**Roadside flagging mannequin robot: product brief**

**Who needs it and why**
- Highway maintenance contractors must warn drivers ahead of roadworks. A person waving a flag there is at risk and tires.
- They want a life-size dressed mannequin with one arm that waves a flag all shift.
- Crews load it daily, set it on rough verges and leave it in the rain.

**What it must do**
- Look like a worker from a distance: 1.7 to 2.1 m tall with its hard hat, in ordinary men's medium workwear that crews can replace.
- Wave a flag of at least 500 x 350 mm. The tip of the flagstick rises at least 1.3 m per wave and stays within 1.5 m ahead of the ankles.
- Make 30 waves a minute, adjustable from 20 to 40, also with a soaked flag.
- Run 12 hours on one charge. The yards have 12 V chargers.
- Keep the arm where it is when the power goes off.
- Survive a blocked arm without burning out the drive.

**Where it stands**
- Soft, sloping verges, in sun, rain and dust.
- Footprint no more than 800 x 650 mm, flag excluded.
- Stands freely in 12 m/s of wind from any side. Crews can secure it on site for 25 m/s.

**Handling and repair**
- No single lift above 25 kg.
- It can be recharged without moving the figure.
- A depot fitter changes the motor with hand tools within an hour.

**Business**
- 150 units a year.
- A middle-priced product. Contractors buy several at a time and some get hit or stolen, so cost matters more than finish.

---

**What the verge and the wave ask**

1. **Wind sets the structure.** At 12 m/s the pressure is 0.5 x 1.2 x 12² = 86 Pa. On about 0.8 m² with a drag factor of 1.1, acting 1 m up, that gives 76 N m. At 25 m/s it gives 330 N m.

2. **The soaked flag sets the drive.** I allow 0.2 kg of water at the stick's tip, 1.32 m from the shoulder. That alone is 0.2 x 1.32² = 0.35 kg m², half of the arm's estimated 0.7.

**Standing up, and being carried**

3. **The battery goes in a low box behind the heels.** In the chest its 12.5 kg would bring the figure from 21 to 33.5 kg, over the lifting limit. In a box of its own it makes a 19 kg load, which two wing screws and one plug release for charging. It also balances the base, which resists 135 N m backward, 125 forward and 105 sideways.

4. **The base is a flat frame of two rails and two cross tubes, 680 x 548 mm over its plugs.** Four 12 mm stakes travel in the box and go through guides at the corners. At 25 m/s from behind, 330 - 125 = 205 N m is left over. Across 0.665 m that pulls about 155 N on each of the two rear stakes. From the side it is worse: 330 - 105 = 225 N m across 0.51 m, or about 220 N on each of the two stakes to windward. Sandbags on the cross tubes are the other way.

5. **Steel posts carry the figure and the plastic shells mainly shape it.** Load-bearing legs would be simpler. But at 25 m/s two 3 mm HDPE ankles would see about 11 MPa, and HDPE creeps at half that in the sun. Two S355 tubes of 30 x 1.5 have 912 mm³ each, so they see 330,000 / 1,823 = 181 MPa. Each stands in a 110 mm socket welded through its rail. One bolt holds it, so the post has no weld.

6. **The chest frame adjusts to the shells.** Mouldings scatter by about 1%, or up to 11 mm over legs and hips. The frame's slots give 14 mm each way on the posts.

**Turning one motor into a wave**

7. **A crank and rocker, not a reversing motor on the shoulder.** A direct drive needs end sensors and reversing electronics. At 40 waves a minute it must also turn the arm round at the bottom: 0.7 kg m² x 11.8 rad/s² is 8 N m, and with the flag's weight about 10. With a crank the motor turns one way, and these peaks fall at the dead centres, where they hardly load it.

8. **Crank 38, rod 150, lever 61, centres 158 mm.** This swings the arm 77 degrees, from 3 behind hanging to 74 forward. Rod and lever stay between 50 and 132 degrees to each other, so the linkage never comes near locking.

9. **A 12 V wiper gearmotor: 60 rpm unloaded, 5 N m running, 15 N m stalled.** At 5 N m it still turns 60 x (1 - 5/15) = 40 rpm; one of 40 rpm unloaded would fall to 27. At mid-swing the soaked arm asks about 6 N m, and the linkage passes on 0.64 of it: 4 N m. At 40 waves a minute, inertia adds up to 2.7 N m at other points of the turn. Peaks then pass the running torque but stay far below stall. The worm should hold the arm without a brake.

10. **A jam is the worst load.** Stalled at mid-swing, the motor pulls 15 / 0.038 = 395 N in the rod. With crank and rod 20 degrees out of line it pulls 1.15 kN, or about 55 N m at the shoulder. The rod ends hold 10 kN, but nearer dead centre the pull still grows; its peak must be worked out. Each of the two 12 mm flange bearings, 115 mm apart, takes about 0.6 kN of that, and an arm blocked at its hand adds some 0.2 kN on the outer one. The shaft is 42CrMo4, because S355 would yield at its pin hole. The control board rests the motor when its mean current passes about 5 A, then tries again. Running takes up to 3.4 A; a jam draws 16.5 A at full voltage, and 16.5 x 20 / 60 = 5.5 A at the slowest setting. At 10.8 V, the cut-off, that is 4.95 A, so the limit must be lower at slow settings.

**Getting at the drive**

11. **The shoulder shaft ends inside the chest.** It stops 151 mm from the middle; the torso's inner wall is at 167. The arm's hub reaches in through a rubber grommet, takes its torque by a key and is held by one long screw. So the torso lifts off over the complete drive.

12. **Motor and inner bearing share one plate.** The linkage is built on the bench, then slides into the chest bracket from the front. Five screws hold it.

**Arm, flag and head**

13. **An aluminium tube carries hand and stick inside a thin arm shell.** The 960 mm pine stick weighs about 0.15 kg. Two through bolts 46 mm apart hold it, one of them through the tube. The cloth is 565 mm along the stick and reaches 400 mm from it.

14. **The other joints are set by hand.** A squeezed rubber washer holds the left arm. Two screws in a groove hold the head.

**Power**

15. **A sealed 12 V, 45 Ah battery.** A 40 rpm motor would take 27 W, or 2.25 A. For the same torque the 60 rpm one draws up to 60 / 40 = 1.5 times as much, 3.4 A, so 12 hours could take 1.5 x 27 = 40.5 Ah, or 90%. The 2 mm² leads bear its 16.5 A at stall; the slow fuse is of 10 A, as much as the charging socket bears. The cable enters the left heel, climbs inside the leg and ends at a plug in the chest. No wire crosses a moving joint. The box is drained at each corner and not sealed, since the battery must breathe.

**Making 150 a year**

- Legs, hips, torso, head and arms: rotationally moulded HDPE. Moulds stay affordable at this number; shapes need even walls and rounded rims, and openings are cut afterwards.
- Hands: printed in ASA, with their bolt seats and the right one's bed for the stick built in.
- Brackets, links, box and lid: laser-cut, and bent where needed, with bend radii about equal to the sheet.
- Base and posts: sawn tube, drilled in jigs; the base is welded and powder-coated.
- Shaft, stub and hubs: turned.
- Bought: gearmotor, bearings, rod ends, battery, switch, connectors, hat, glasses and clothes.

**Putting it together**

1. Weld and coat the base.
2. Put hips, legs and trousers on the posts, stand them in the sockets and bolt them.
3. Build the drive, fit it to the chest frame and bolt the frame to the posts.
4. Join the waist plug, lower the torso, drive its four screws and close the hatch.
5. Fit the arms, shirt and vest, then the head.
6. Fit out the box, screw it to the rails and plug it in.
7. Bolt on the stick with its flag.

For a new motor, the flagstick, shirt and vest come off, then the right arm (one screw), the torso (four), the motor's two leads and the drive (five).

**Check against the brief**

- Height: met, about 1.89 m. Medium workwear: chest 965 and waist 780 mm suit it; fit to be tried. New trousers need two bolts undone, to lift the figure off its base.
- Flag size: met, 565 x 400 mm.
- Tip's rise: met, 1.56 m. Reach: met, about 1.35 m.
- 30 waves a minute: met on torque in light wind, 15 x (1 - 30/60) = 7.5 N m against at most 4 + 1.5 with inertia; to be tested in strong wind, which can push the peaks past the running torque. 20 to 40 with a soaked flag: to be tested; the motor still turns 60 x (1 - 5/15) = 40 rpm at 5 N m, and mid-swing asks 4, but the short peaks above 5 will slow it for a moment.
- 12 hours at 12 V: to be tested; they could take 40.5 of the 45 Ah. A cold or worn battery holds less, so it must be larger unless the measured draw is well below that. The motor's life at 21,600 turns a shift must be asked of its maker.
- Arm stays put without power: the worm should hold it; to be tested in gusts, and if it slips it needs a brake. The motor gets its speed from its winding and keeps a 60:1 worm, since a steeper one would hold less.
- Blocked arm: to be tested.
- Footprint: met, about 690 mm long over the shoes and under 600 wide over the sleeves.
- Sun, rain and dust: to be tested; the bare control board needs a coating first.
- 12 m/s: met on level ground, 76 against at least 105 N m; to be tested on a slope, which takes some of that margin; the buyer must name the steepest, and the sum be redone for it. 25 m/s: the posts hold; the stakes' grip is to be tested in soft soil: 220 N on 265 mm of stake is 22 kPa, about soft clay's limit, so longer ones are needed there.
- Lifts: met, 19 and 21 kg. Together they are 40 kg, too much for one lift, so they are carried apart.
- Charging without moving the figure: met; the box leaves alone. Without it the figure resists only about 21 x 9.81 x 0.2 = 41 N m forward, so in wind it must be staked first. No stake goes into a paved yard, and 12 m/s brings 76 N m: there the box must stay screwed on and charge through the socket in its wall, with the charger brought to it.
- Motor change within an hour: to be timed.
- Volume: the processes suit 150 a year. Price: not costed.

Weak spots that stay open:
- A jam close to dead centre loads the M8 pivots hard, since the rod runs 22 mm beside lever and crank. They rely on tight clamping; the preload must be shown to suffice, or the pins thickened.
- The same jam presses the key into the aluminium hub with 55,000 / (6.75 x 31.5) = 259 MPa, about the hub's yield strength. The draw screw's grip takes some of that; how much is to be tested. The hub must be of steel or get a second key.
- Pulling the hand with more than 15 / (0.69 x 0.62) = 35 N loads the gearbox beyond its stall torque. The shaft needs a slipping clutch, unless the maker allows more.
- In still air the flag's lower corner can brush the grass: the cloth's end drops to 355 mm and the cloth is 400 deep. It must be carried higher, since even the brief's least, 350, would clear the ground by only 5 mm.

design.py (build123d, millimetres) builds the pieces and their assembly, and ends with product, the parts list, where each made piece names the folder of its shop programs. Its other words: bodies: what moves as one, the first standing still; joins: how the copies of a body hold; joints: a tree, each at 0 in the pose drawn; holds_by: the pair that keeps a setting, or hand, or load; flexible: thin and springy; loops: pins that close a linkage; cables: drawn only; order: each copy with the way it comes from, and how far; show: about six seconds of the product at work; yearly: how many are made in a year; spec: the ratings, loads, sizes and flows of such a product; drives: what moves each axis; tools: tool points with their payload. Part 1 of 4:

FILE: design.py
"""Road-work flagger: a dressed mannequin whose right arm waves a flag, rocked by a wiper gearmotor in its chest."""
import functools
import math
from bisect import bisect

from build123d import *


# ---------------------------------------------------------------- Skeleton (x forward, y to the figure's left, z up)
BASE_H = 20  # the base lies in the grass
POST_Y = 85  # each leg's post from the middle
TOE_OUT = 7
HIP_Z, WAIST_Z, NECK_Z = 870, 1062, 1612  # seams of the shells
NECK_X, HEAD_TURN = 36, 25
SHOULDER_X, SHOULDER_Z, ARM_Y = 30, 1455, 232
LEFT_SHOULDER_X, LEFT_ARM_POSE = 0, 10  # the posed arm sits further back than the driven one
WALL, THIN_WALL, EDGE_R = 3, 2.5, 7  # moulded shells; head and arms are thinner
CLOTH, TAPE = 1.5, 1

# ---------------------------------------------------------------- Outer bodies
# A row is a level section: (z, back, front, half width, fullness, taper), or (z, back, front, right, left, fullness, taper).
# Fullness 2 is an ellipse; taper narrows the section toward its front.
LEG = (  # from the sole, about the post
    (-8, -56, 200, 39, 2.6, -0.2), (10, -62, 208, 42, 2.6, -0.2), (24, -63, 196, 41, 2.5, -0.18), (38, -61, 152, 39, 2.3, -0.1),
    (55, -57, 104, 37, 2.2, 0), (74, -52, 66, 35, 2.1, 0), (100, -47, 45, 34, 2.1, 0), (140, -46, 38, 33, 2, 0),
    (216, -58, 42, 42, 2, 0), (316, -78, 50, 57, 2, 0), (396, -72, 58, 57, 2, 0), (476, -52, 72, 54, 2.1, 0),
    (556, -54, 90, 62, 2.1, 0), (676, -66, 112, 74, 2.2, 0), (786, -72, 120, 78, 2.3, 0), (866, -72, 120, 78, 2.3, 0))
WAIST_ROW = (-78, 132, 142, 2.6, 0)
HIPS = ((860, -76, 122, 162, 3, 0), (900, -86, 134, 165, 2.9, 0), (940, -90, 140, 164, 2.7, 0), (990, -85, 138, 154, 2.6, 0),
        (1035, *WAIST_ROW), (1072, *WAIST_ROW))  # about 930 round
SHOULDERS = ((1485, -92, 94, 205, 2.5, 0), (1507, -80, 89, 190, 2.3, 0), (1524, -70, 88, 150, 2.1, 0), (1539, -59, 88, 106, 2, 0),
             (1555, -45, 89, 73, 2, 0), (1574, -28, 91, 59, 2, 0))  # shirt and vest lie on these
TORSO = ((1098, *WAIST_ROW), (1108, *WAIST_ROW), (1155, -77, 131, 133, 2.6, 0), (1205, -92, 133, 141, 2.6, 0), (1260, -107, 133, 153, 2.7, 0),
         (1330, -114, 129, 164, 2.8, 0), (1400, -114, 119, 190, 2.8, 0), (1450, -105, 103, 205, 2.7, 0), *SHOULDERS,
         (1593, -20, 92, 56, 2, 0), (1608, -20, 92, 56, 2, 0), (1624, -20, 92, 56, 2, 0))  # waist about 780 and chest about 965 round
TORSO_SIDE, TORSO_BACK, TORSO_FRONT = 170, -90, 114  # flats for the shoulders, the hatch and the router's nest
BELLY_Z, BELLY_SLANT = 1175, 30  # where the front flat runs out
HEAD = (  # from the neck seam, about the neck's axis
    (-8, -56, 76, 54, 2, 0.1), (6, -57, 97, 55, 2, 0.2), (18, -60, 103, 58, 2, 0.22), (36, -65, 98, 62, 2.1, 0.19), (55, -71, 97, 66, 2.2, 0.14),
    (76, -79, 93, 70, 2.3, 0.1), (100, -89, 89, 73, 2.4, 0.06), (125, -98, 81, 74, 2.4, 0.04), (150, -103, 80, 75, 2.4, 0.05),
    (178, -103, 78, 74, 2.3, 0.06), (205, -93, 62, 64, 2.2, 0.05), (225, -73, 36, 46, 2.1, 0), (236, -50, 10, 25, 2, 0), (240, -30, -12, 8, 2, 0))
FACE = ((-20, 0, 18), (34, 0, 18), (45, 7, 18), (55, 3, 20), (66, 10, 19), (76, 9, 16), (92, 24, 16), (106, 19, 14), (120, 12, 12),
        (136, 4, 12), (152, 3, 30), (175, 0, 30), (250, 0, 30))  # lips, nose and brow: (z, height, half width)
ARM_CAP = ((38, -40, 46, -16, 96, 2.1, 0), (52, -27, 28, 18, 94, 2, 0), (59, -11, 9, 60, 80, 2, 0))  # the sleeve lies on these
ARM = (  # the right one, from the shoulder's axis
    (-513, -25, 29, -21, 21, 2.2, 0), (-483, -26, 27, -21, 21, 2.2, 0), (-440, -35, 26, -27, 25, 2.1, 0), (-350, -52, 28, -36, 33, 2, 0),
    (-285, -58, 26, -35, 33, 2, 0), (-200, -60, 36, -39, 34, 2, 0), (-115, -58, 48, -42, 38, 2.1, 0), (-65, -56, 54, -44, 56, 2.2, 0),
    (-20, -56, 64, -44, 78, 2.2, 0), (15, -49, 58, -37, 90, 2.2, 0), *ARM_CAP)
ARM_FLAT, ARM_END_Z, WRIST_Z = 45, -503, -513  # the gap under the cuff takes 1% of moulding scatter (5) and the sun's heat (3)
PALM = ((-626, 16, 88, -7, 7, 2.6, 0), (-620, 8, 92, -12, 12, 3, 0), (-606, 2, 90, -15, 14, 3, 0), (-580, -8, 80, -18, 16, 2.8, 0),
        (-555, -18, 58, -19, 18, 2.5, 0), (-530, -23, 37, -20, 20, 2.3, 0), (WRIST_Z, -25, 29, -21, 21, 2.2, 0))
KNUCKLE_Z, FINGER_RAKE, FINGER_R = -604, 12, 9
FINGERS = ((15, 56), (35, 70), (55, 76), (76, 70))  # little finger to index: (x of the knuckle, length)
THUMB = ((-628, 99, 105, 9, 15, 2, 0), (-623, 93, 110, 4, 20, 2, 0), (-610, 88, 110, 0, 21, 2, 0), (-590, 74, 99, -4, 20, 2, 0),
         (-570, 46, 82, -8, 20, 2, 0), (-548, 16, 46, -8, 12, 2, 0))
RIGHT_CURL, LEFT_CURL = 14, 24  # how far the fingertips lie in toward the thigh
LEFT_FINGER_SHARE = 0.6  # the left hand is loosely closed

# ---------------------------------------------------------------- Workwear, by its inner faces
# A fold is a ridge on the cloth: (z, degrees round from the front, slant from level, half length, half width, height).
TROUSER_HALF = (  # the right half; it is cut off at the middle
    (30, -84, 108, -160, -12, 2.3, 0), (90, -86, 100, -162, -10, 2.3, 0), (150, -94, 92, -164, -9, 2.3, 0), (215, -102, 84, -164, -9, 2.3, 0),
    (285, -98, 82, -163, -9, 2.3, 0), (390, -96, 98, -166, -8, 2.3, 0), (480, -86, 112, -168, -7, 2.3, 0), (610, -82, 124, -171, -6, 2.4, 0),
    (720, -86, 139, -174, -5, 2.5, 0), (765, -88, 142, -175, -2, 2.5, 0), (815, -90, 144, -175, 36, 2.6, 0), (865, -92, 146, -174, 92, 2.9, 0),
    (935, -95, 147, -171, 125, 2.8, 0), (990, -90, 144, -160, 138, 2.7, 0), (1035, -78, 132, -142, 142, 2.6, 0), (1066, -78, 132, -142, 142, 2.6, 0))
TROUSER_FOLDS = ((780, -128, 74, 130, 20, 6), (500, -118, 58, 100, 18, 6), (400, -140, 25, 60, 18, 5), (620, -62, 84, 200, 24, -4),
                 (600, -10, 90, 160, 20, 4), (190, -150, 20, 70, 18, 6), (125, -125, 35, 60, 18, 6), (150, -50, -25, 70, 18, 5))
TROUSER_HEM_Z, TROUSER_HEM_TILT, TROUSER_TOP = 68, 9, 1056
SHIN_BAND_Z, SLEEVE_BAND_Z, BAND_W, STRIPE_W = 284, -249, 54, 24
SHIRT = ((1030, -88, 142, 153, 2.6, 0), (1100, -92, 144, 153, 2.6, 0), (1200, -108, 142, 156, 2.7, 0), (1260, -117, 138, 160, 2.8, 0),
         (1330, -121, 131, 168, 2.8, 0), (1400, -119, 121, 193, 2.8, 0), (1450, -109, 105, 206, 2.7, 0), *SHOULDERS)
SHIRT_HEM_Z, SHIRT_SIDE = 1050, 172
# The sewn armhole is about 480 round, and the loose cloth inside it twists as the arm rises.
ARMHOLE_D = 78
SHIRT_NECK_Z, SHIRT_NECK_TILT, SHIRT_NAPE_Z = 1560, 30, 1566
YOKE_LEVELS = (1190, 1370, 1499)
PLACKET_W, PLACKET_Z = 30, (1300, 1486)
COLLAR_AT, COLLAR_TILT = (10, 0, 1550), 17
COLLAR = ((-30, -96, 76, 86, 2.1, 0), (-14, -104, 104, 90, 2.1, 0), (2, -104, 102, 88, 2.1, 0), (16, -98, 98, 82, 2.1, 0), (24, -88, 92, 75, 2, 0), (27, -66, 86, 66, 2, 0))
COLLAR_HOLE = (30, 68, 65)  # x of its middle, half length, half width
COLLAR_GAP = ((1480, 48), (1518, 5), (1600, 70))  # the opening at the throat: (z, half width)
VEST = ((915, -122, 170, 175, 3, 0), (985, -150, 180, 175, 2.6, 0), (1030, -146, 188, 174, 2.5, 0), (1110, -148, 204, 173, 2.4, 0),
        (1170, -148, 214, 172, 2.4, 0), (1240, -154, 202, 172, 2.4, 0), (1310, -149, 158, 174, 2.6, 0), (1385, -133, 131, 192, 2.8, 0),
        (1450, -114, 110, 207, 2.7, 0), *SHOULDERS)
VEST_GATHERS = ((1000, 98, -35), (1012, 72, -35), (1030, 44, -30), (958, 128, 10))  # at the hem, on both sides
VEST_FOLDS = ((1180, -118, 62, 90, 24, -6), (1180, 118, -62, 90, 24, -6), (985, -140, 8, 110, 18, 6), (985, 140, -8, 110, 18, 6),
              (1260, -160, 84, 110, 26, -5), (1260, 160, -84, 110, 26, -5),
              *[(z, side * turn, -side * slant, 45, 12, 5) for z, turn, slant in VEST_GATHERS for side in (-1, 1)])
VEST_SIDE, VEST_HEM_Z, VEST_HEM_TILT = 177, 980, 17
VEST_ARMHOLE = ((25, 1507), (-32, 1488), (-60, 1410), (-66, 1290), (-40, 1222), (30, 1232), (86, 1310), (96, 1420), (76, 1486))  # (x, z)
VEST_NECK = ((1285, 2), (1420, 42), (1510, 90), (1600, 96))  # the V in front: (z, half width)
VEST_NAPE_Z, VEST_SEAM_W = 1532, 3
BELT_Z, BELT_TILT, BELT_W, BRACE_Y, BRACE_W = 1058, 8, 60, 124, 50
SLEEVE = ((-580, -44, 74, -41, 37, 2.2, 0), (-530, -60, 59, -42, 38, 2.2, 0), (-490, -69, 40, -44, 39, 2.2, 0), (-450, -73, 35, -45, 40, 2.2, 0),
          (-390, -77, 39, -48, 41, 2.2, 0), (-285, -87, 51, -52, 41, 2.2, 0), (-225, -88, 54, -53, 41, 2.2, 0), (-165, -82, 60, -54, 43, 2.2, 0),
          (-95, -73, 68, -54, 62, 2.2, 0), (-25, -62, 75, -50, 84, 2.2, 0), (15, -50, 60, -38, 92, 2.2, 0), *ARM_CAP)
SLEEVE_CREASES = (-30, -66, -102, -138, -174, -312)  # they run aslant over the front of the upper arm
SLEEVE_FOLDS = ((-35, -125, 42, 50, 14, 4), (-110, -135, 55, 60, 14, 4), (-165, -115, 58, 45, 14, 4), (-370, -125, 76, 90, 16, 4), (-500, -45, -30, 40, 15, 3),
                *[(z, -42, -28, 48, 8, 5) for z in SLEEVE_CREASES])
SLEEVE_SIDE, CUFF_Z, CUFF_TILT = 52, -566, 8

# ---------------------------------------------------------------- Hard hat and glasses, about the neck's axis
HAT_AT, HAT_TILT, HAT_T = (-25, 0, 139), 19, 2.5
HAT = ((-6, -118, 118, 99, 2.1, 0.04), (28, -116, 117, 97, 2.1, 0.04), (58, -108, 108, 90, 2.1, 0.03), (89, -90, 90, 75, 2, 0.02),
       (112, -65, 65, 55, 2, 0), (127, -37, 37, 31, 2, 0), (133, -8, 8, 7, 2, 0))
HAT_RIB_W, HAT_RIB_H, HAT_BAND_H = 80, 7, 14
HAT_BRIM = ((178, 0), (163, 50), (100, 88), (0, 108), (-95, 78), (-134, 0))  # its left half
HAT_BRIM_T, HAT_LUG, HAT_LUG_X, HANGER_X = 5, (34, 12, 20), -20, (-10, 50)
HARNESS = ((110, 180), (110, 207), (-20, 165), (-64, 144), (-66, 100), (-80, 80), (-120, 80), (-120, 52), (-62, 50), (-42, 72), (-30, 116), (-14, 140), (20, 148))  # (x, z)
HARNESS_T, HARNESS_TAIL = 1.5, (26, 16)
HARNESS_TAIL_AT = (-64, -28, 65)
GLASSES = ((120, 152), (55, 152), (20, 143), (-12, 135), (-14, 121), (22, 119), (60, 104), (120, 104))  # (x, z)
GLASSES_T, GLASSES_STAND, NOSE_NOTCH = 2, 11, ((98, 22), (134, 8))
TEMPLE_RIVETS = {"glasses": (-3, 128), "harness": (12, 153)}  # (x, z) on each side of the head

# ---------------------------------------------------------------- Flag and stick, about the right shoulder's axis
STICK_D, STICK_L, STICK_SLANT = 20, 960, 57  # slant from straight down
STICK_ON_SPAR = (0, -22, -553)  # where the stick crosses the arm's spar, under the cuff
STICK_BOLTS = (26, 72)  # from the butt
FLAG_START, FLAG_L, FLAG_W, FLAG_T = 390, 565, 400, 0.5
FLAG_DROOP, FLAG_SCREW_INSET, FLAG_WASHER = 23, 15, (3.2, 9, 0.8)
POCKET_CLOSE, POCKET_R, POCKET_LAP = 45, 3, 12  # the flag's sleeve closes at this angle, and its two edges are sewn over the cloth's
FLAG_CURLS = ((0, 345, 270, 140, 18), (FLAG_L, 150, 230, 135, 14))  # the fly's corners in the wind: (end, along the fly, along the end, angle, radius)

# ---------------------------------------------------------------- Base and posts, all
# Unstaked it stands 14 m/s of wind from any side (135 N m backward, 125 forward, 105 sideways); the stakes, or sandbags on the cross tubes, hold it beyond that.
# The posts yield at 650 N m together (35 m/s, or 440 N at the shoulder), and the rails later.
RAIL, RAIL_X = (60, BASE_H, 2, 4), (-450, 170)  # width, height, wall, corner radius
CROSS_TUBE, CROSS_TUBE_L, TUBE_PLUG = (30, BASE_H, 1.5, 3), 540, (4, 13)  # plug: head and depth
POST_SOCKET, SOCKET_BORE, SOCKET_BOLT_Z = (35, 2.5, 110), 30.4, 10  # diameter, wall, length
STAKE_GUIDE, STAKE_INSET = (18, 2, 35), 28  # it keeps a driven stake's head 15 above the tube, for a claw
SOLE_HOLE = 44  # the sole clears the socket's weld
STAKE_D, STAKE_L, STAKE_HEAD, STAKE_POINT, STAKE_TIP_D = 12, 300, (24, 6), 24, 2
POST_D, POST_WALL, POST_Z = 30, 1.5, (1, 1240)
POST_BOLT_Z, POST_SLOT_L = (1110, 1215), 34  # the slots give 14 each way; the height of legs and hips scatters by 11
POST_SLEEVE = (10, 30)  # keeps a bolt from crushing the tube
POST_HOLE, CABLE_HOLE = 31, 14
FOOT_PIN, FOOT_PIN_X = (8, 32), 110
HEEL_HOLE_Z, THIGH_HOLE_X, WAIST_CABLE_AT = 24, 48, (-45, 46)

# ---------------------------------------------------------------- Chest frame, all
PLATE_T, MOTOR_PLATE_T = 3, 4  # each is bent to an inside radius of its thickness
LEAD = 0.5  # lead-in chamfers
SMALL_WASHER_T, WASHER_T, END_WASHER_D = 1, 1.6, 20
CLEAR = {4: 4.5, 5: 5.5, 6: 6.6}  # clearance holes
WAIST_PLATE, WAIST_PLATE_X, WAIST_WINDOW = (96, 232), 20, (50, 116)
TAB_W, TAB_H, TAB_HOLE_Z, TAB_PLAY = 24, 34, 23, 0.2
TORSO_RIM_Z = WAIST_Z + 1
BRACKET_HALF, BRACKET_TOP, BRACKET_FRONT, BRACKET_LIP = 104, 1345, 55, 32
BRACKET_WINDOWS = (((1095, 1315), (-66, -20)), ((1095, 1235), (6, 66)))  # (z, y)
CHEEK_WINDOW, CHEEK_SLOT = ((1095, 1315), (4, 36)), 20  # (z, x); the shaft comes in through the slot
MOTOR_PLATE_Y, MOTOR_PLATE_FOOT, MOTOR_PLATE_SCREW_Y, MOTOR_PLATE_SCREW_Z = -10, 36, 15, (1270, 1300, 1330)
MOTOR_PLATE_Z, MOTOR_PLATE_FRONT = 1257, 94
PLUG_AT = (46, 1322)  # (y, z)
HATCH, HATCH_LAP, HATCH_R, HATCH_T = (160, 204), 20, 20, 3
HATCH_Z = 1352  # for looking over plug, linkage and bearings
HATCH_SCREW_INSET, HATCH_CORNER_INSET = 7, 11
GASKET_W, GASKET_T = 6, 1.5  # the hatch seats on the heads of its nuts, and squeezes the foam by a third
RIVET_NUTS = {4: (6, 9, 10, 5.5, 4.7), 5: (7, 10, 12, 6.5, 5.6), 6: (9, 13, 14, 7.5, 7.2)}  # thread: (hole, head, length, depth and bore of the neck)
RAIL_NUT_HEAD_T = 1.5
NUT_HEAD_T, CLOSED_NUT, CLINCH_HOLE, RIVET_D = 1, (16, 14), 8.7, 3.2  # closed nut: length and depth
NECK_HOLE, SPIGOT_D, SPIGOT_L, SPIGOT_GROOVE = 79, 78, 36, (68, 6, 16)  # groove: diameter, from, to
NECK_R, NECK_SEAM, NECK_SCREW_DROP, NECK_SCREW_TURN = 56, 2, 13, 100  # a screw on each side grips the spigot in its groove and holds it down

# ---------------------------------------------------------------- Drive, all: a crank and rocker that sweeps 77 degrees
CRANK_THROW, ROD_L, LEVER_L, CENTRES, CENTRES_LEAN = 38, 150, 61, 158, 9
PAST_DEAD_CENTRE = 20
CRANK_T, LEVER_T, LINK_Y, LINK_BOSS, LINK_EYE = 6, 10, -34, 28, 24
PIVOT_D, SPACER_D, SPACER_L = 8, 12, 16
ROD_THREAD, ROD_ENGAGED = 24, 14
MOTOR_BOLT_CIRCLE, MOTOR_SNOUT, SPINDLE_D = 50.8, (22, 14), 12  # wiper motor: three M6 holes, M8 nut
CONE_D, CONE_TAPER, CONE_SPLINES = 10.2, 3, 24  # its spindle's splined cone, 1 in 3
MOTOR_BOSS, GEARBOX, MOTOR_CAN, CAN_OFFSET = (14, 14), (88, 30), (62, 105), 32
BEARING_BOLTS, BEARING_FLANGE, BEARING_H, BEARING_RING_D = 48, 5.5, 16.5, 18  # oval flange bearing KFL001
SHAFT_D, SHAFT_PLAY, SHAFT_COLLAR_D, SHAFT_END_Y, SHAFT_TIP = 12, 0.02, 16, 12, 151  # it ends inside the torso, which lifts off over it
KEY, KEY_SEAT, KEY_WAY = (4, 25), 2.5, 7.8  # DIN 6885 A 4 x 4 x 25
LEVER_PIN_D, GROMMET_HOLE = 5, 40
HUB_D, HUB_L, HUB_DISC, HUB_SEAT_L, HUB_SCREW_R = 36, 67, (64, 4), 37, 26
NOSE_D, NOSE_SEAT_L, NOSE_RELIEF, HUB_SINK = 24, 32, 16.5, 9  # the drive hub's nose reaches through the grommet to the shaft
SPAR_SCREW_R, SPAR_SCREW_L = 13, 8  # two set screws take the play out of the spar
ARM_HUB_HOLE, ARM_ACCESS_HOLE, ARM_SPAR_HOLE = 37, 32, 20.5
SPAR_D, SPAR_WALL, SPAR_Z, HAND_SCREW_Z, HAND_SPOT_Y, PALM_SPOT_Y = 20, 2.5, (-564, 22), -529, 17, 14
STUB_FLANGE, STUB_BOSS_D, STUB_SCREW_R, FRICTION_T, FRICTION_SQUEEZE = (60, 4), 30, 23, 2, 0.3
BACKING_D, BACKING_BORE = 70, 24

# ---------------------------------------------------------------- Battery box
BOX, BOX_X, BOX_TOP, BOX_T = (280, 420), -255, 164, 1.2
LID_SKIRT, LID_GAP, LID_OPEN = 16, 1, 210  # the open lid lies on the ground
HINGE_L, HINGE_LEAF, HINGE_T, KNUCKLE_D, HINGE_RIVET_Y, HINGE_RIVET_DROP = 300, 16, 0.8, 3.6, (-120, 0, 120), 10
LOCK_AT, LOCK_D, LOCK_FLATS, CAM, CAM_DROP = (-158, 30), 19, 16, (35, 16, 2), 20
ANGLE_T, KEEPER, BOX_LUG, BATTERY_STOP = 2, (18, 40, 16), (44, 30, 28), (20, 70, 32)  # foot, width, height
CAM_PLAY, WING_SCREW_OUT, LUG_HOLE, BATTERY_PLAY = 1, 34, 8, 0.5
HANDLE, HANDLE_D, HANDLE_Z, HANDLE_PLATE = (120, 40), 10, 134, (150, 30, 2)  # centres and height
DRAIN_D, DRAIN_INSET = 5, 13  # one in each corner, for a verge that slopes any way; the box is not sealed, since the battery must breathe
BATTERY, BATTERY_X, TERMINAL_Y, TERMINAL_Z = (175, 224, 120), -270, 85, 90  # 6-EVF-45 on its side, terminals to the rear
PAD_T, PAD_W, PAD_SQUEEZE = 10, 16, 3
STRAP_W, STRAP_T, STRAP_FOOT, STRAP_STUD_Y, STUD = 30, 2, 26, 127, (5, 12)
BOARD, BOARD_AT, BOARD_T, BOARD_HOLES, STANDOFF_L = (90, 70), (-190, 164), 1.6, (82, 62), 8
RACK, RACK_T, RACK_Y, RACK_Z, RACK_PITCH, RACK_SEAT, RACK_THROAT, STOWED_Y = (24, 84), 6, (-150, 40), 97, 18, (13, 11.8), 11, -47  # for the stakes
PANEL_Z, FUSE_X, CHARGER_X, SWITCH_X, OUTLET_X = 95, -362, -325, -270, -160  # on the left wall

# ---------------------------------------------------------------- Rod end M8 (ISO 12240-4)
ROD_END_FEMALE_D = 8  # bore in the ball (H7)
ROD_END_FEMALE_TH = 8  # thread
ROD_END_FEMALE_C = 9  # eye width
ROD_END_FEMALE_HEAD = 22  # eye diameter
ROD_END_FEMALE_BALL = 15.88  # ball diameter
ROD_END_FEMALE_TL = 16  # thread length
ROD_END_FEMALE_NECK = 12.5  # shank diameter
ROD_END_FEMALE_AF = 14  # hexagon across flats
ROD_END_FEMALE_HEX = 5  # hexagon length
ROD_END_FEMALE_B = 12  # ball width
ROD_END_FEMALE_H = 36  # ball's centre to the end of the shank

# ---------------------------------------------------------------- Worked out
RIVET_HOLE = RIVET_D + 0.1
WEB_X = -POST_D / 2 - PLATE_T
BRACKET_Z = WAIST_Z + PLATE_T
BEARING_Y = (-BRACKET_HALF, MOTOR_PLATE_Y + MOTOR_PLATE_T)
NOSE_Y = BEARING_H - BEARING_Y[0]  # the drive hub butts on the outer bearing's ring
HUB_Y = ARM_Y - ARM_FLAT - NUT_HEAD_T - HUB_DISC[1]
ROD_Y = LINK_Y - SPACER_L - ROD_END_FEMALE_B / 2
FLOOR_Z = BASE_H + BOX_T
BATTERY_Z = FLOOR_Z + PAD_T - PAD_SQUEEZE
BOX_BACK, BOX_FRONT = BOX_X - BOX[0] / 2, BOX_X + BOX[0] / 2
HINGE_AT = (BOX_BACK - KNUCKLE_D / 2, 0, BOX_TOP - KNUCKLE_D / 2)
CROSS_TUBE_X = (RAIL_X[0] - CROSS_TUBE[0] / 2, RAIL_X[1] + CROSS_TUBE[0] / 2)
STAKE_Y = CROSS_TUBE_L / 2 - STAKE_INSET
STAKES = [(x, side * STAKE_Y) for x in CROSS_TUBE_X for side in (-1, 1)]
WING_SCREW_X = BOX_BACK - WING_SCREW_OUT
STRAP_STUDS = [(BATTERY_X, side * STRAP_STUD_Y) for side in (-1, 1)]
STANDOFFS = [(BOARD_AT[0] + i * BOARD_HOLES[0] / 2, BOARD_AT[1] + j * BOARD_HOLES[1] / 2) for i in (-1, 1) for j in (-1, 1)]
FOOT_PINS = [(FOOT_PIN_X * math.cos(math.radians(TOE_OUT)), side * (POST_Y + FOOT_PIN_X * math.sin(math.radians(TOE_OUT)))) for side in (-1, 1)]
HATCH_SCREWS = [tuple(side * (size / 2 - (HATCH_CORNER_INSET if i and j else HATCH_SCREW_INSET)) for side, size in zip((i, j), HATCH))
                for i in (-1, 0, 1) for j in (-1, 0, 1) if i or j]
WAIST_X = (WAIST_ROW[0] + WAIST_ROW[1]) / 2
TABS = [(turn, (WAIST_ROW[2] if turn % 180 else WAIST_ROW[1] - WAIST_X) - WALL - TAB_PLAY - NUT_HEAD_T) for turn in (0, 90, 180, 270)]  # (degrees, reach)


def pointing(angle):
    """The direction in the side view that lies so many degrees forward of straight down."""
    return Vector(math.sin(math.radians(angle)), 0, -math.cos(math.radians(angle)))


def opposite_angle(a, b, c):
    """In a triangle of sides a, b and c, the angle between a and b."""
    return math.degrees(math.acos((a * a + b * b - c * c) / (2 * a * b)))


SHOULDER = Vector(SHOULDER_X, 0, SHOULDER_Z)
SPINDLE = SHOULDER + pointing(CENTRES_LEAN) * CENTRES
CRANK_ANGLE = 180 + CENTRES_LEAN + opposite_angle(CENTRES, ROD_L + CRANK_THROW, LEVER_L) + PAST_DEAD_CENTRE
CRANK_PIN = SPINDLE + pointing(CRANK_ANGLE) * CRANK_THROW
PIN_REACH = CRANK_PIN - SHOULDER
LEVER_ANGLE = math.degrees(math.atan2(PIN_REACH.X, -PIN_REACH.Z)) - opposite_angle(PIN_REACH.length, LEVER_L, ROD_L)
LEVER_PIN = SHOULDER + pointing(LEVER_ANGLE) * LEVER_L
SWING = [CENTRES_LEAN - opposite_angle(CENTRES, LEVER_L, ROD_L + end * CRANK_THROW) - LEVER_ANGLE for end in (1, -1)]


# ================================================================ Lofts
def blend(rows, step):
    """Sections about a step apart, on curves that pass through the rows and never overshoot them."""
    rows = [r if len(r) == 7 else (*r[:3], -r[3], *r[3:]) for r in rows]
    spans = [math.hypot(b[0] - a[0], max(abs(v - u) for u, v in zip(a[1:5], b[1:5]))) for a, b in zip(rows, rows[1:])]
    rates = [[(v - u) / h for u, v in zip(a, b)] for a, b, h in zip(rows, rows[1:], spans)]
    slopes = [rates[0], *([2 * p * q / (p + q) if p * q > 0 else 0 for p, q in zip(a, b)] for a, b in zip(rates, rates[1:])), rates[-1]]
    out = []
    for k, h in enumerate(spans):
        count = max(1, round(h / step))
        for t in (i / count for i in range(count)):
            out.append([(1 + 2 * t) * (1 - t) ** 2 * a + t * (1 - t) ** 2 * h * p + t * t * (3 - 2 * t) * b + t * t * (t - 1) * h * q
                        for a, b, p, q in zip(rows[k], rows[k + 1], slopes[k], slopes[k + 1])])
    return [*out, rows[-1]]


def section(row, turns):
    """The points of one level section at the given angles from the front."""
    z, x0, x1, y0, y1, n, taper = row
    spokes = [(math.cos(t), math.sin(t), (abs(math.cos(t)) ** n + abs(math.sin(t)) ** n) ** (-1 / n)) for t in turns]
    return [Vector((x0 + x1 + (x1 - x0) * r * c) / 2, (y0 + y1 + (y1 - y0) * r * s * (1 - taper * r * c)) / 2, z) for c, s, r in spokes]


def moved_out(grid, amount):
    """Each point of a grid of sections, moved along the surface's normal by amount(point, index round)."""
    last, count = len(grid) - 1, len(grid[0])
    return [[p + (ring[(j + 1) % count] - ring[j - 1]).cross(grid[min(i + 1, last)][j] - grid[max(i - 1, 0)][j]).normalized() * amount(p, j)
             for j, p in enumerate(ring)] for i, ring in enumerate(grid)]


def fold_height(folds, z, turn, radius):
    """How far the folds lift the cloth at one place."""
    total = 0
    for at_z, at_turn, slant, length, width, height in folds:
        run, rise = math.remainder(turn - math.radians(at_turn), math.tau) * radius, z - at_z
        c, s = math.cos(math.radians(slant)), math.sin(math.radians(slant))
        total += height * math.exp(-((run * c + rise * s) / length) ** 4 - ((rise * c - run * s) / width) ** 2)
    return total


@functools.cache
def body(rows, grow=0, step=30, count=24, folds=(), relief=None, crowd=0):
    """A smooth solid through the rows, grown (or shrunk, for a room) square to its surface.
    relief(point) pushes points forward; crowd gathers the points of each section at its front."""
    turns = [t - crowd * math.sin(t) for t in (math.tau * k / count - math.pi for k in range(count))]
    grid = [section(row, turns) for row in blend(rows, step)]
    if relief:
        grid = [[p + Vector(relief(p), 0, 0) for p in ring] for ring in grid]
    if folds:
        radius = sum((ring[count // 2] - ring[0]).length for ring in grid) / len(grid) / 2
        grid = moved_out(grid, lambda p, j: fold_height(folds, p.Z, turns[j], radius))
    grid = moved_out(grid, lambda p, j: grow)
    for end in (0, -1):
        level = sum(p.Z for p in grid[end]) / count
        grid[end] = [Vector(p.X, p.Y, level) for p in grid[end]]
    return Solid.make_loft([Wire([Edge.make_spline(ring, periodic=True, parameters=list(range(count + 1)))]) for ring in grid])


FAR = 2000


def room(x=(-FAR, FAR), y=(-FAR, FAR), z=(-FAR, FAR), at=Location()):
    """The block between the given limits, for trimming."""
    return Solid.make_box(x[1] - x[0], y[1] - y[0], z[1] - z[0], Plane((x[0], y[0], z[0]))).moved(at)


def tilted(z, angle, x=0):
    """A level at height z that rises toward the front by the angle."""
    return Location((x, 0, z), (0, -angle, 0))


def across(outline, smooth=False):
    """A side outline (x, z) carried right across the figure."""
    points = [Vector(x, -FAR / 4, z) for x, z in outline]
    rim = Wire([Edge.make_spline(points, periodic=True)]) if smooth else Wire.make_polygon(points)
    return Solid.extrude(Face(rim), (0, FAR / 2, 0))


def forward(half_outline, x):
    """A symmetric front outline (z, half width), carried forward from x."""
    points = [(x, y, z) for z, y in half_outline] + [(x, -y, z) for z, y in reversed(half_outline)]
    return Solid.extrude(Face(Wire.make_polygon(points)), (FAR / 4, 0, 0))


def rounded(solid, radius, keep=lambda face: True):
    """The solid with the rims of its flats rounded."""
    solid = solid.solid()
    return solid.fillet(radius, [e for f in solid.faces().filter_by(GeomType.PLANE) if keep(f) for e in f.edges()])


def in_courses(solid, levels):
    """The same solid, with its long faces divided at these heights."""
    faces = solid.faces()
    for z in levels:
        faces = [part for face in faces for part in ShapeList(face.split(Plane.XY.offset(z), keep=Keep.ALL)).faces()]
    return Solid(Shell(faces))


def spot(solid, start, way):
    """The place where a line first meets the solid, as a plane that faces outward."""
    hits = [(p, n) for face in solid.faces() for p, n in face.find_intersection_points(Axis(start, way))]
    point, normal = min(hits, key=lambda hit: (hit[0] - Vector(start)).length)
    return Plane(point, z_dir=normal if normal.dot(Vector(way)) < 0 else -normal)


def face_relief(p):
    """Lips, nose and brow."""
    k = bisect([row[0] for row in FACE], p.Z)
    t = (1 - math.cos(math.pi * (p.Z - FACE[k - 1][0]) / (FACE[k][0] - FACE[k - 1][0]))) / 2
    height, width = (a + (b - a) * t for a, b in zip(FACE[k - 1][1:], FACE[k][1:]))
    return height * math.exp(-(p.Y / width) ** 2) * (p.X > 0)


def lens_relief(p):
    """The lens stands off the eyes, and the temples lie on the head."""
    return GLASSES_STAND * min(max((p.X - 35) / 45, 0), 1) ** 2


def head_body(grow=0, relief=face_relief):
    return body(HEAD, grow, 6, 40, relief=relief, crowd=0.6)


def trouser_body(grow=0):
    return body(TROUSER_HALF, grow, 20, 32, TROUSER_FOLDS)


def sleeve_body(grow=0):
    return body(SLEEVE, grow, 11, 40, SLEEVE_FOLDS)


def vest_body(grow=0):
    return body(VEST, CLOTH + grow, 14, 56, VEST_FOLDS) & room(y=(-VEST_SIDE - grow, VEST_SIDE + grow))


def shirt_body(grow=0):
    return body(SHIRT, grow, 22, 40) & room(y=(-SHIRT_SIDE - grow, SHIRT_SIDE + grow))


# ================================================================ Workwear (bought)
def make_trousers():
    with BuildPart() as half:
        add(trouser_body(CLOTH) & room(y=(-FAR, 0), z=(0, TROUSER_TOP)) & room(z=(0, FAR), at=tilted(TROUSER_HEM_Z, TROUSER_HEM_TILT)))
        add(trouser_body(), mode=Mode.SUBTRACT)
    with BuildPart() as trousers:
        faces = [f for f in half.faces() if f.bounding_box().min.Y < -0.01]
        add(Solid(Shell(faces + [f.mirror(Plane.XZ) for f in faces])))
    return trousers.part


def band(outer_body, z, width, under):
    """A ring of tape on a leg or sleeve."""
    with BuildPart() as tape:
        add(outer_body(under + TAPE) & room(z=(z - width / 2, z + width / 2)))
        add(outer_body(under), mode=Mode.SUBTRACT)
    return tape.part


def other_side(piece):
    with BuildPart() as left:
        add(piece.mirror(Plane.XZ))
    return left.part


@functools.cache
def make_right_shin_band():
    return band(trouser_body, SHIN_BAND_Z, BAND_W, CLOTH)


@functools.cache
def make_right_shin_stripe():
    return band(trouser_body, SHIN_BAND_Z, STRIPE_W, CLOTH + TAPE)


def make_left_shin_band():
    return other_side(make_right_shin_band())


def make_left_shin_stripe():
    return other_side(make_right_shin_stripe())


def make_shirt():
    with BuildPart() as shirt:
        add(shirt_body(CLOTH) & room(z=(SHIRT_HEM_Z, SHIRT_NAPE_Z)) & room(z=(-FAR, 0), at=tilted(SHIRT_NECK_Z, -SHIRT_NECK_TILT, NECK_X)))
        add(shirt_body(), mode=Mode.SUBTRACT)
        with Locations(*[Location((x, y, SHOULDER_Z), (90, 0, 0)) for x, y in ((SHOULDER_X, -SHIRT_SIDE), (LEFT_SHOULDER_X, SHIRT_SIDE))]):
            Cylinder(ARMHOLE_D / 2, SHIRT_SIDE, mode=Mode.SUBTRACT)
        add(in_courses(shirt.part, YOKE_LEVELS), mode=Mode.REPLACE, clean=False)
    return shirt.part


def make_placket():
    with BuildPart() as placket:
        add(shirt_body(CLOTH + TAPE) & room(x=(0, FAR), y=(-PLACKET_W / 2, PLACKET_W / 2), z=PLACKET_Z))
        add(shirt_body(CLOTH), mode=Mode.SUBTRACT)
    return placket.part


def make_collar():
    with BuildPart() as collar:
        add(body(COLLAR, 0, 8).moved(Location(COLLAR_AT, (0, COLLAR_TILT, 0))))
        add(body(SHIRT, CLOTH, 22, 40), mode=Mode.SUBTRACT)
        with BuildSketch(Plane.XY.offset(COLLAR_GAP[0][0])):
            with Locations((COLLAR_HOLE[0], 0)):
                Ellipse(*COLLAR_HOLE[1:])
        extrude(amount=150, mode=Mode.SUBTRACT)
        add(forward(COLLAR_GAP, NECK_X), mode=Mode.SUBTRACT)
    return collar.part


@functools.cache
def make_right_sleeve():
    with BuildPart() as sleeve:
        add(sleeve_body(CLOTH) & room(y=(-FAR, SLEEVE_SIDE)) & room(z=(0, FAR), at=tilted(CUFF_Z, CUFF_TILT)))
        add(sleeve_body() & room(y=(-FAR, SLEEVE_SIDE - CLOTH)), mode=Mode.SUBTRACT)
        with Locations(Location((0, SLEEVE_SIDE, 0), (90, 0, 0))):
            Cylinder(ARMHOLE_D / 2, 4 * CLOTH, mode=Mode.SUBTRACT)
    return sleeve.part


@functools.cache
def make_right_sleeve_band():
    return band(sleeve_body, SLEEVE_BAND_Z, BAND_W, CLOTH)


@functools.cache
def make_right_sleeve_stripe():
    return band(sleeve_body, SLEEVE_BAND_Z, STRIPE_W, CLOTH + TAPE)


def make_left_sleeve():
    return other_side(make_right_sleeve())


def make_left_sleeve_band():
    return other_side(make_right_sleeve_band())


def make_left_sleeve_stripe():
    return other_side(make_right_sleeve_stripe())


def make_vest():
    with BuildPart() as vest:
        add(vest_body(CLOTH) & room(z=(0, FAR), at=tilted(VEST_HEM_Z, VEST_HEM_TILT)))
        add(vest_body(), mode=Mode.SUBTRACT)
        add(across(VEST_ARMHOLE, smooth=True) - room(y=(-BRACE_Y - BRACE_W / 2 - 4, BRACE_Y + BRACE_W / 2 + 4)), mode=Mode.SUBTRACT)
        add(forward(VEST_NECK, NECK_X), mode=Mode.SUBTRACT)
        add(room(y=(-VEST_NECK[-1][1], VEST_NECK[-1][1]), z=(0, FAR), at=tilted(VEST_NAPE_Z, -COLLAR_TILT, -60)) & room(x=(-FAR, 2 * NECK_X)), mode=Mode.SUBTRACT)
        add(room(x=(0, FAR), y=(-VEST_SEAM_W / 2, VEST_SEAM_W / 2), z=(BELT_Z + BELT_W + 10, FAR)), mode=Mode.SUBTRACT)
        add(in_courses(vest.part, YOKE_LEVELS), mode=Mode.REPLACE, clean=False)
    return vest.part


def make_vest_belt():
    with BuildPart() as tape:
        add(vest_body(CLOTH + TAPE) & room(z=(-BELT_W / 2, BELT_W / 2), at=tilted(BELT_Z, BELT_TILT)))
        add(vest_body(CLOTH), mode=Mode.SUBTRACT)
    return tape.part


@functools.cache
def make_left_brace():
    """Reflective tape from the belt in front, over the shoulder, to the belt behind."""
    cloth, belt = body(VEST, 2 * CLOTH, 14, 56, VEST_FOLDS), Plane(tilted(BELT_Z, BELT_TILT))
    rises = [BELT_W / 2 + k * 22 for k in range(15)]
    stations = [(rise, 0) for rise in rises] + [(rises[-1], turn) for turn in range(9, 180, 9)] + [(rise, 180) for rise in reversed(rises)]
    sections = []
    for rise, turn in stations:
        out = belt.x_dir.rotate(Axis.Y, -turn)
        spots = [spot(cloth, belt.from_local_coords((60, BRACE_Y + BRACE_W * k / 6, rise)) + out * 400, -out) for k in (-3, -1, 1, 3)]
        under = [s.origin for s in spots]
        over = [s.origin + out * (TAPE / s.z_dir.dot(out)) for s in spots]
        sections.append(Wire([Edge.make_spline(under), Edge.make_line(under[-1], over[-1]), Edge.make_spline(over[::-1]), Edge.make_line(over[0], under[0])]))
    with BuildPart() as tape:
        add(Solid.make_loft(sections))
    return tape.part


def make_right_brace():
    return other_side(make_left_brace())


HAT_PLACE = Location(HAT_AT, (0, -HAT_TILT, 0))


@functools.cache
def make_hard_hat():
    with BuildPart() as hat:
        add(body(HAT, 0, 15) & room(z=(1, FAR)))
        add(body(HAT, HAT_RIB_H, 15) & room(y=(-HAT_RIB_W / 2, HAT_RIB_W / 2), z=(2, FAR)))
        add(body(HAT, 2, 15) & room(z=(3, HAT_BAND_H)))
        with BuildSketch():
            with BuildLine():
                Spline(*HAT_BRIM, *[(x, -y) for x, y in HAT_BRIM[-2:0:-1]], periodic=True)
            make_face()
        extrude(amount=HAT_BRIM_T)
        with Locations(*[(HAT_LUG_X, side * HAT[1][3], 1) for side in (-1, 1)]):  # lugs for ear defenders
            Box(*HAT_LUG, align=(Align.CENTER, Align.CENTER, Align.MIN))
        add(body(HAT, -HAT_T, 15), mode=Mode.SUBTRACT)
    return hat.part


@functools.cache
def temple_spots(name):
    """Where the rivets of the glasses or the harness sit, right and left."""
    x, z = TEMPLE_RIVETS[name]
    return [spot(head_body(), (x, side * 200, z), (0, -side, 0)) for side in (-1, 1)]


def make_harness():
    with BuildPart() as harness:
        add(head_body(HARNESS_T) & across(HARNESS))
        with Locations(Location(HARNESS_TAIL_AT, (0, 0, 15))):
            Box(HARNESS_TAIL[0] + 8, HARNESS_T, HARNESS_TAIL[1], align=(Align.MAX, Align.CENTER, Align.CENTER))
        for x in HANGER_X:  # hangers that clip into the shell
            add((room(x=(x - 8, x + 8), z=(6, 6 + HARNESS_T)) & body(HAT, -HAT_T, 15)).moved(HAT_PLACE))
        add(head_body(), mode=Mode.SUBTRACT)
        with Locations(*temple_spots("harness")):
            Cylinder(RIVET_HOLE / 2, 10, mode=Mode.SUBTRACT)
    return harness.part


def make_glasses():
    with BuildPart() as glasses:
        add(head_body(GLASSES_T, lens_relief) & across(GLASSES))
        add(head_body(0, lens_relief), mode=Mode.SUBTRACT)
        add(forward(NOSE_NOTCH, 0), mode=Mode.SUBTRACT)
        with Locations(*temple_spots("glasses")):
            Cylinder(RIVET_HOLE / 2, 10, mode=Mode.SUBTRACT)
    return glasses.part


# ================================================================ Mannequin: rotationally moulded shells, opened afterwards
UP, DOWN = (Align.CENTER, Align.CENTER, Align.MIN), (Align.CENTER, Align.CENTER, Align.MAX)


def facing(point, way, x_dir=None):
    """The place at a point whose z axis points that way."""
    return Location(Plane(point, x_dir=x_dir, z_dir=way))


def pierce(openings):
    """Holes through a shell's wall, each (place on its outer face, diameter)."""
    return [Solid.make_cylinder(d / 2, 4 * WALL + d / 2, Plane(place).offset(-2 * WALL - d / 4)) for place, d in openings]


@functools.cache
def leg_form(wall=0):
    return rounded(body(LEG, -wall, 25) & room(z=(wall, HIP_Z - BASE_H - wall)), EDGE_R - wall)


def leg_openings():
    top = HIP_Z - BASE_H
    return [(facing((0, 0, 0), (0, 0, -1)), SOLE_HOLE), (facing((FOOT_PIN_X, 0, 0), (0, 0, -1)), FOOT_PIN[0] + 1),
            (Location((0, 0, top)), POST_HOLE), (Location((THIGH_HOLE_X, 0, top)), CABLE_HOLE),
            (facing((LEG[2][1], 0, HEEL_HOLE_Z), (-1, 0, 0)), CABLE_HOLE)]


def make_leg():
    with BuildPart() as leg:
        add(leg_form())
        add(leg_form(WALL), mode=Mode.SUBTRACT)
        add(pierce(leg_openings()), mode=Mode.SUBTRACT)
    return leg.part


@functools.cache
def hips_form(wall=0):
    return rounded(body(HIPS, -wall, 22, 32) & room(z=(HIP_Z + wall, WAIST_Z - wall)), EDGE_R - wall)


THIGH_CABLE_AT = (THIGH_HOLE_X * math.cos(math.radians(TOE_OUT)), POST_Y + THIGH_HOLE_X * math.sin(math.radians(TOE_OUT)))


def hips_openings():
    below = [(facing((x, y, HIP_Z), (0, 0, -1)), d) for x, y, d in ((0, -POST_Y, POST_HOLE), (0, POST_Y, POST_HOLE), (*THIGH_CABLE_AT, CABLE_HOLE))]
    return below + [(Location((x, y, WAIST_Z)), d) for x, y, d in ((0, -POST_Y, POST_HOLE), (0, POST_Y, POST_HOLE), (*WAIST_CABLE_AT, CABLE_HOLE))]


def make_hips():
    with BuildPart() as hips:
        add(hips_form())
        add(hips_form(WALL), mode=Mode.SUBTRACT)
        add(pierce(hips_openings()), mode=Mode.SUBTRACT)
    return hips.part


TORSO_MOULD_Z = TORSO_RIM_Z - 8  # the moulding is shut here, and routed open


@functools.cache
def torso_form(wall=0):
    back, front, top, bottom = TORSO_BACK + wall, TORSO_FRONT - wall, NECK_Z - wall, TORSO_MOULD_Z + wall
    belly_z = BELLY_Z - wall * math.tan(math.radians(BELLY_SLANT / 2))
    side = [(back, bottom), (back, top), (front, top), (front, belly_z), (front + (belly_z - bottom) * math.tan(math.radians(BELLY_SLANT)), bottom)]
    flats = across(side) & room(y=(wall - TORSO_SIDE, TORSO_SIDE - wall))
    chest = body(TORSO, -wall, 22, 40)
    return ((chest + Solid.extrude(chest.faces().sort_by(Axis.Z)[0], (0, 0, -60))) & flats).solid()


def round_about(centre, turn, radius):
    """The place that faces outward at a radius from an upright axis."""
    way = Vector(1, 0, 0).rotate(Axis.Z, turn)
    return facing(Vector(centre) + way * radius, way)


def three_round(place, radius):
    """Three places evenly spaced round a place, the first on its x axis."""
    return [place * Location((0, 0, 0), (0, 0, turn)) * Location((radius, 0, 0)) for turn in (0, 120, 240)]


WAIST_NUTS = [round_about((WAIST_X, 0, WAIST_Z + TAB_HOLE_Z), turn, reach) for turn, reach in TABS]
WAIST_SCREWS = [place * Location((0, 0, NUT_HEAD_T + TAB_PLAY + WALL)) for place in WAIST_NUTS]
NECK_SCREWS = [round_about((NECK_X, 0, NECK_Z - NECK_SCREW_DROP), side * NECK_SCREW_TURN, NECK_R) for side in (-1, 1)]
HATCH_PLACE = facing((TORSO_BACK, 0, HATCH_Z), (-1, 0, 0), (0, -1, 0))
HATCH_NUTS = [HATCH_PLACE * Location(at) for at in HATCH_SCREWS]
STUB_PLACE = facing((LEFT_SHOULDER_X, TORSO_SIDE, SHOULDER_Z), (0, 1, 0), (0, 0, 1))
STUB_SCREWS = three_round(STUB_PLACE, STUB_SCREW_R)
GROMMET_PLACE = facing((SHOULDER_X, -TORSO_SIDE, SHOULDER_Z), (0, -1, 0))
WINDOW = (HATCH[0] - 2 * HATCH_LAP, HATCH[1] - 2 * HATCH_LAP, HATCH_R - 6)


def torso_openings():
    return [*[(place, CLEAR[5]) for place in WAIST_SCREWS], *[(place, RIVET_NUTS[5][0]) for place in NECK_SCREWS], (GROMMET_PLACE, GROMMET_HOLE),
            *[(place, RIVET_NUTS[4][0]) for place in HATCH_NUTS], *[(place, CLEAR[4]) for place in STUB_SCREWS]]


def make_torso():
    with BuildPart() as torso:
        add(torso_form() & room(z=(TORSO_RIM_Z, FAR)))
        add(torso_form(WALL), mode=Mode.SUBTRACT)
        with BuildSketch(Plane(HATCH_PLACE)):
            RectangleRounded(*WINDOW)
        extrude(amount=2 * WALL, both=True, mode=Mode.SUBTRACT)
        with Locations((NECK_X, 0, NECK_Z)):
            Cylinder(NECK_HOLE / 2, 4 * WALL, mode=Mode.SUBTRACT)
        add(pierce(torso_openings()), mode=Mode.SUBTRACT)
    return torso.part


@functools.cache
def head_form(wall=0):
    r, groove_r, (_, groove_top, groove_bottom) = SPIGOT_D / 2, SPIGOT_GROOVE[0] / 2, SPIGOT_GROOVE
    flank = (r - groove_r) / 2
    side = [(r + 14, 20), (r + 14, 2 * NECK_SEAM), (r + 6, 0), (r, 0), (r, flank - groove_top), (groove_r, -groove_top), (groove_r, -groove_bottom),
            (r, -groove_bottom - flank), (r, 4 - SPIGOT_L), (r - 4, -SPIGOT_L)]
    with BuildPart() as head:
        with BuildSketch(Plane.XZ):  # the spigot, with the groove for the neck screws
            Polygon(*[(-x, z) for x, z in side], *side[::-1], align=None)
            if wall:
                offset(amount=-wall)
            split(bisect_by=Plane.YZ)
        revolve(axis=Axis.Z)
        add(head_body(-wall) & room(z=(NECK_SEAM + wall, FAR)))
    return head.part


def head_openings():
    return [(Location(place), RIVET_HOLE) for name in TEMPLE_RIVETS for place in temple_spots(name)] + [(facing((0, 0, -SPIGOT_L), (0, 0, -1)), CABLE_HOLE)]


def make_head():
    with BuildPart() as head:
        add(head_form())
        add(head_form(THIN_WALL), mode=Mode.SUBTRACT)
        add(pierce(head_openings()), mode=Mode.SUBTRACT)
    return head.part


@functools.cache
def arm_form(wall=0):
    return rounded(body(ARM, -wall, 16, 28) & room(y=(-FAR, ARM_FLAT - wall), z=(ARM_END_Z + wall, FAR)), EDGE_R - wall)


ARM_FACE = facing((0, ARM_FLAT, 0), (0, 1, 0), (0, 0, 1))


def arm_openings():
    return [(ARM_FACE, ARM_HUB_HOLE), *[(place, RIVET_NUTS[4][0]) for place in three_round(ARM_FACE, HUB_SCREW_R)],
            (facing((0, ARM[8][3] + 2, 0), (0, -1, 0)), ARM_ACCESS_HOLE), (facing((0, 0, ARM_END_Z), (0, 0, -1)), ARM_SPAR_HOLE)]

@functools.cache
def make_right_arm():
    with BuildPart() as arm:
        add(arm_form())
        add(arm_form(THIN_WALL), mode=Mode.SUBTRACT)
        add(pierce(arm_openings()), mode=Mode.SUBTRACT)
    return arm.part


def make_left_arm():
    return other_side(make_right_arm())


def make_hatch():
    with BuildPart() as hatch:
        with BuildSketch():
            RectangleRounded(*HATCH, HATCH_R)
            with Locations(*HATCH_SCREWS):
                Circle(CLEAR[4] / 2, mode=Mode.SUBTRACT)
        extrude(amount=HATCH_T)
    return hatch.part


def make_hatch_gasket():
    """It runs inside the ring of screws."""
    with BuildPart() as gasket:
        with BuildSketch():
            RectangleRounded(WINDOW[0] + 2 * GASKET_W, WINDOW[1] + 2 * GASKET_W, WINDOW[2] + GASKET_W)
            RectangleRounded(*WINDOW, mode=Mode.SUBTRACT)
        extrude(amount=GASKET_T)
    return gasket.part


# ================================================================ Hands, stick and flag
STICK_PLACE = facing(Vector(STICK_ON_SPAR) - pointing(STICK_SLANT) * STICK_BOLTS[0], pointing(STICK_SLANT), (0, 1, 0))  # z along the stick, x toward the palm
HAND_SCREW, HAND_NUT = (facing((0, side * HAND_SPOT_Y, HAND_SCREW_Z), (0, side, 0)) for side in (-1, 1))
STICK_HEADS = [facing((-STICK_D / 2, 0, along), (-1, 0, 0)) for along in STICK_BOLTS]
STICK_NUTS = [facing((PALM_SPOT_Y - STICK_ON_SPAR[1], 0, along), (1, 0, 0)) for along in STICK_BOLTS]
STICK_HOLE = 5.2
FLAG_ON_STICK = Location((0, 0, FLAG_START), (0, 0, -FLAG_DROOP)) * facing((0, STICK_D / 2, 0), (0, 1, 0), (0, 0, 1))
FLAG_SCREWS = [facing((x, 0, -STICK_D), (0, 0, -1)) for x in (FLAG_SCREW_INSET, FLAG_L - FLAG_SCREW_INSET)]  # on the frame of the flag's sleeve


def finger(x, length, curl):
    rake, rows = math.tan(math.radians(FINGER_RAKE)), []
    for drop, share in ((length, 0.3), (length - 2, 0.62), (length - 8, 0.88), (0.6 * length, 1), (0.25 * length, 1.04), (-6, 1.04)):
        mid_x, mid_y, r = x + rake * drop, curl * (max(drop, 0) / length) ** 2, FINGER_R * share
        rows.append((KNUCKLE_Z - drop, mid_x - r, mid_x + r, mid_y - r, mid_y + r, 2.2, 0))
    return body(tuple(rows), 0, 12, 12)


def bare_hand(curl, finger_share):
    """A right hand, with its socket for the spar."""
    with BuildPart() as hand:
        add(body(PALM, 0, 12))
        for x, length in FINGERS:
            add(finger(x, length * finger_share, curl))
        add(body(THUMB, 0, 10, 12))
        with BuildSketch(Plane.XZ):  # socket with a lead-in and a roof that prints without support
            r, floor = SPAR_D / 2 + 0.2, SPAR_Z[0] - 0.5
            Polygon((0, WRIST_Z), (0, floor - r), (r, floor), (r, WRIST_Z - 1), (r + 1, WRIST_Z), align=None)
        revolve(axis=Axis.Z, mode=Mode.SUBTRACT)
        with Locations(HAND_SCREW, HAND_NUT):
            Cylinder(5.5, 10, align=UP, mode=Mode.SUBTRACT)
            Cylinder(CLEAR[4] / 2, HAND_SPOT_Y, align=DOWN, mode=Mode.SUBTRACT)
    return hand.part


def make_right_hand():
    """Two through bolts clamp the stick in its bed; with a soaked flag at 40 swings a minute each takes 165 N."""
    with BuildPart() as hand:
        add(bare_hand(RIGHT_CURL, 1))
        with Locations(STICK_PLACE):
            Cylinder(STICK_D / 2, 190, align=UP, mode=Mode.SUBTRACT)
        with Locations(*[STICK_PLACE * place for place in STICK_NUTS]):
            Cylinder(7, 8, align=UP, mode=Mode.SUBTRACT)
            Cylinder(STICK_HOLE / 2, 2 * STICK_D, align=DOWN, mode=Mode.SUBTRACT)
    return hand.part


def make_left_hand():
    return other_side(bare_hand(LEFT_CURL, LEFT_FINGER_SHARE))


def stick_holes():
    """(place on the stick's surface, diameter, depth)"""
    return [*[(place, STICK_HOLE, STICK_D + 2) for place in STICK_HEADS], *[(FLAG_ON_STICK * place, 2, 15) for place in FLAG_SCREWS]]


def make_stick():
    with BuildPart() as stick:
        Cylinder(STICK_D / 2, STICK_L, align=UP)
        for place, d, depth in stick_holes():
            with Locations(place):
                Cylinder(d / 2, 2 * depth, mode=Mode.SUBTRACT)
    return stick.part


def curl_line(curl, past=0):
    """The line in the flat cloth about which a corner curls, moved so far toward that corner; and the way to the corner."""
    end, along, down, _, _ = curl
    corner, inward, reach = Vector(end, FLAG_W), -1 if end else 1, along * down / math.hypot(along, down)
    share = 1 - past / reach
    return corner + Vector(inward * along * share, 0), corner - Vector(0, down * share), Vector(-inward * down, along).normalized()


def curl_length(curl):
    return math.radians(curl[3]) * (curl[4] + FLAG_T / 2)


POCKET_SIN, POCKET_COS = math.sin(math.radians(POCKET_CLOSE)), math.cos(math.radians(POCKET_CLOSE))
POCKET_RUN = (STICK_D / 2 * (1 + POCKET_COS) - FLAG_T - (POCKET_R + FLAG_T) * (1 - POCKET_COS)) / POCKET_SIN  # from the stick to the seam
SEAM_Y = (STICK_D / 2 + POCKET_R + FLAG_T) * POCKET_SIN + POCKET_RUN * POCKET_COS


def make_flag_sleeve():
    """A strip folded round the stick. x along the stick, y toward the fly; the stick lies under y = 0."""
    with BuildPart() as sleeve:
        with BuildSketch(Plane.YZ):
            with BuildLine():
                for out in (0, FLAG_T):  # its inner and its outer face
                    top = Line((SEAM_Y + POCKET_LAP, out), (0, out))
                    wrap = CenterArc((0, -STICK_D / 2), STICK_D / 2 + out, 90, 180 + POCKET_CLOSE)
                    run = PolarLine(wrap @ 1, POCKET_RUN, POCKET_CLOSE)
                    turn = JernArc(run @ 1, run % 1, POCKET_R + FLAG_T - out, -POCKET_CLOSE)
                    lap = PolarLine(turn @ 1, POCKET_LAP, 0)
                    if out:
                        Line(top @ 0, top @ 0 - (0, FLAG_T))
                        Line(lap @ 1, lap @ 1 + (0, FLAG_T))
            make_face()
        extrude(amount=FLAG_L)
        with Locations(*FLAG_SCREWS):
            Cylinder(FLAG_WASHER[0] / 2, 4, mode=Mode.SUBTRACT)
    return sleeve.part


def make_flag():
    """Its edge lies between those of the sleeve."""
    (inner_fly, inner_end, _), (outer_fly, outer_end, _) = (curl_line(curl, -curl_length(curl) / 2) for curl in FLAG_CURLS)
    with BuildPart() as flag:
        with BuildSketch():
            Polygon((0, SEAM_Y), (FLAG_L, SEAM_Y), outer_end, outer_fly, inner_fly, inner_end, align=None)
        extrude(amount=FLAG_T)
        for curl in FLAG_CURLS:
            angle, radius, length, thick = *curl[3:], curl_length(curl), Vector(0, 0, FLAG_T)
            root, _, way = curl_line(curl, -length / 2)
            hinge = Axis(root + Vector(0, 0, radius + FLAG_T), way.cross(Vector(0, 0, 1)))
            strips = []
            for share in (k / 8 for k in range(9)):
                a, b = (p - way * length * share for p in curl_line(curl, length * (share - 0.5))[:2])
                strips.append(Wire.make_polygon([a, b, b + thick, a + thick]).rotate(hinge, angle * share))
            add(Solid.make_loft(strips))
            add(Solid.extrude(Face(Wire.make_polygon([a, b, Vector(curl[0], FLAG_W) - way * length])), thick).rotate(hinge, angle))
    return flag.part


# ================================================================ Base, posts and chest frame, all
def bend(start, out, length, t, down=False):
    """A right-angle bend, of inside radius t, that starts on a flat sheet's underside (z = 0) at a point, toward a direction in degrees."""
    rim = Face(Wire.make_polygon([(0, -length / 2, 0), (0, length / 2, 0), (0, length / 2, t), (0, -length / 2, t)]))
    return Solid.revolve(rim, 90, Axis((0, 0, -t), (0, 1, 0)) if down else Axis((0, 0, 2 * t), (0, -1, 0))).moved(Location(start, out))


def upright(start, out, reach):
    """The face of a bent flange, so far beyond the start of its bend: x along the bend, y up, z outward."""
    return Plane(Location(start, out) * facing((reach, 0, 0), (1, 0, 0), (0, 1, 0)))
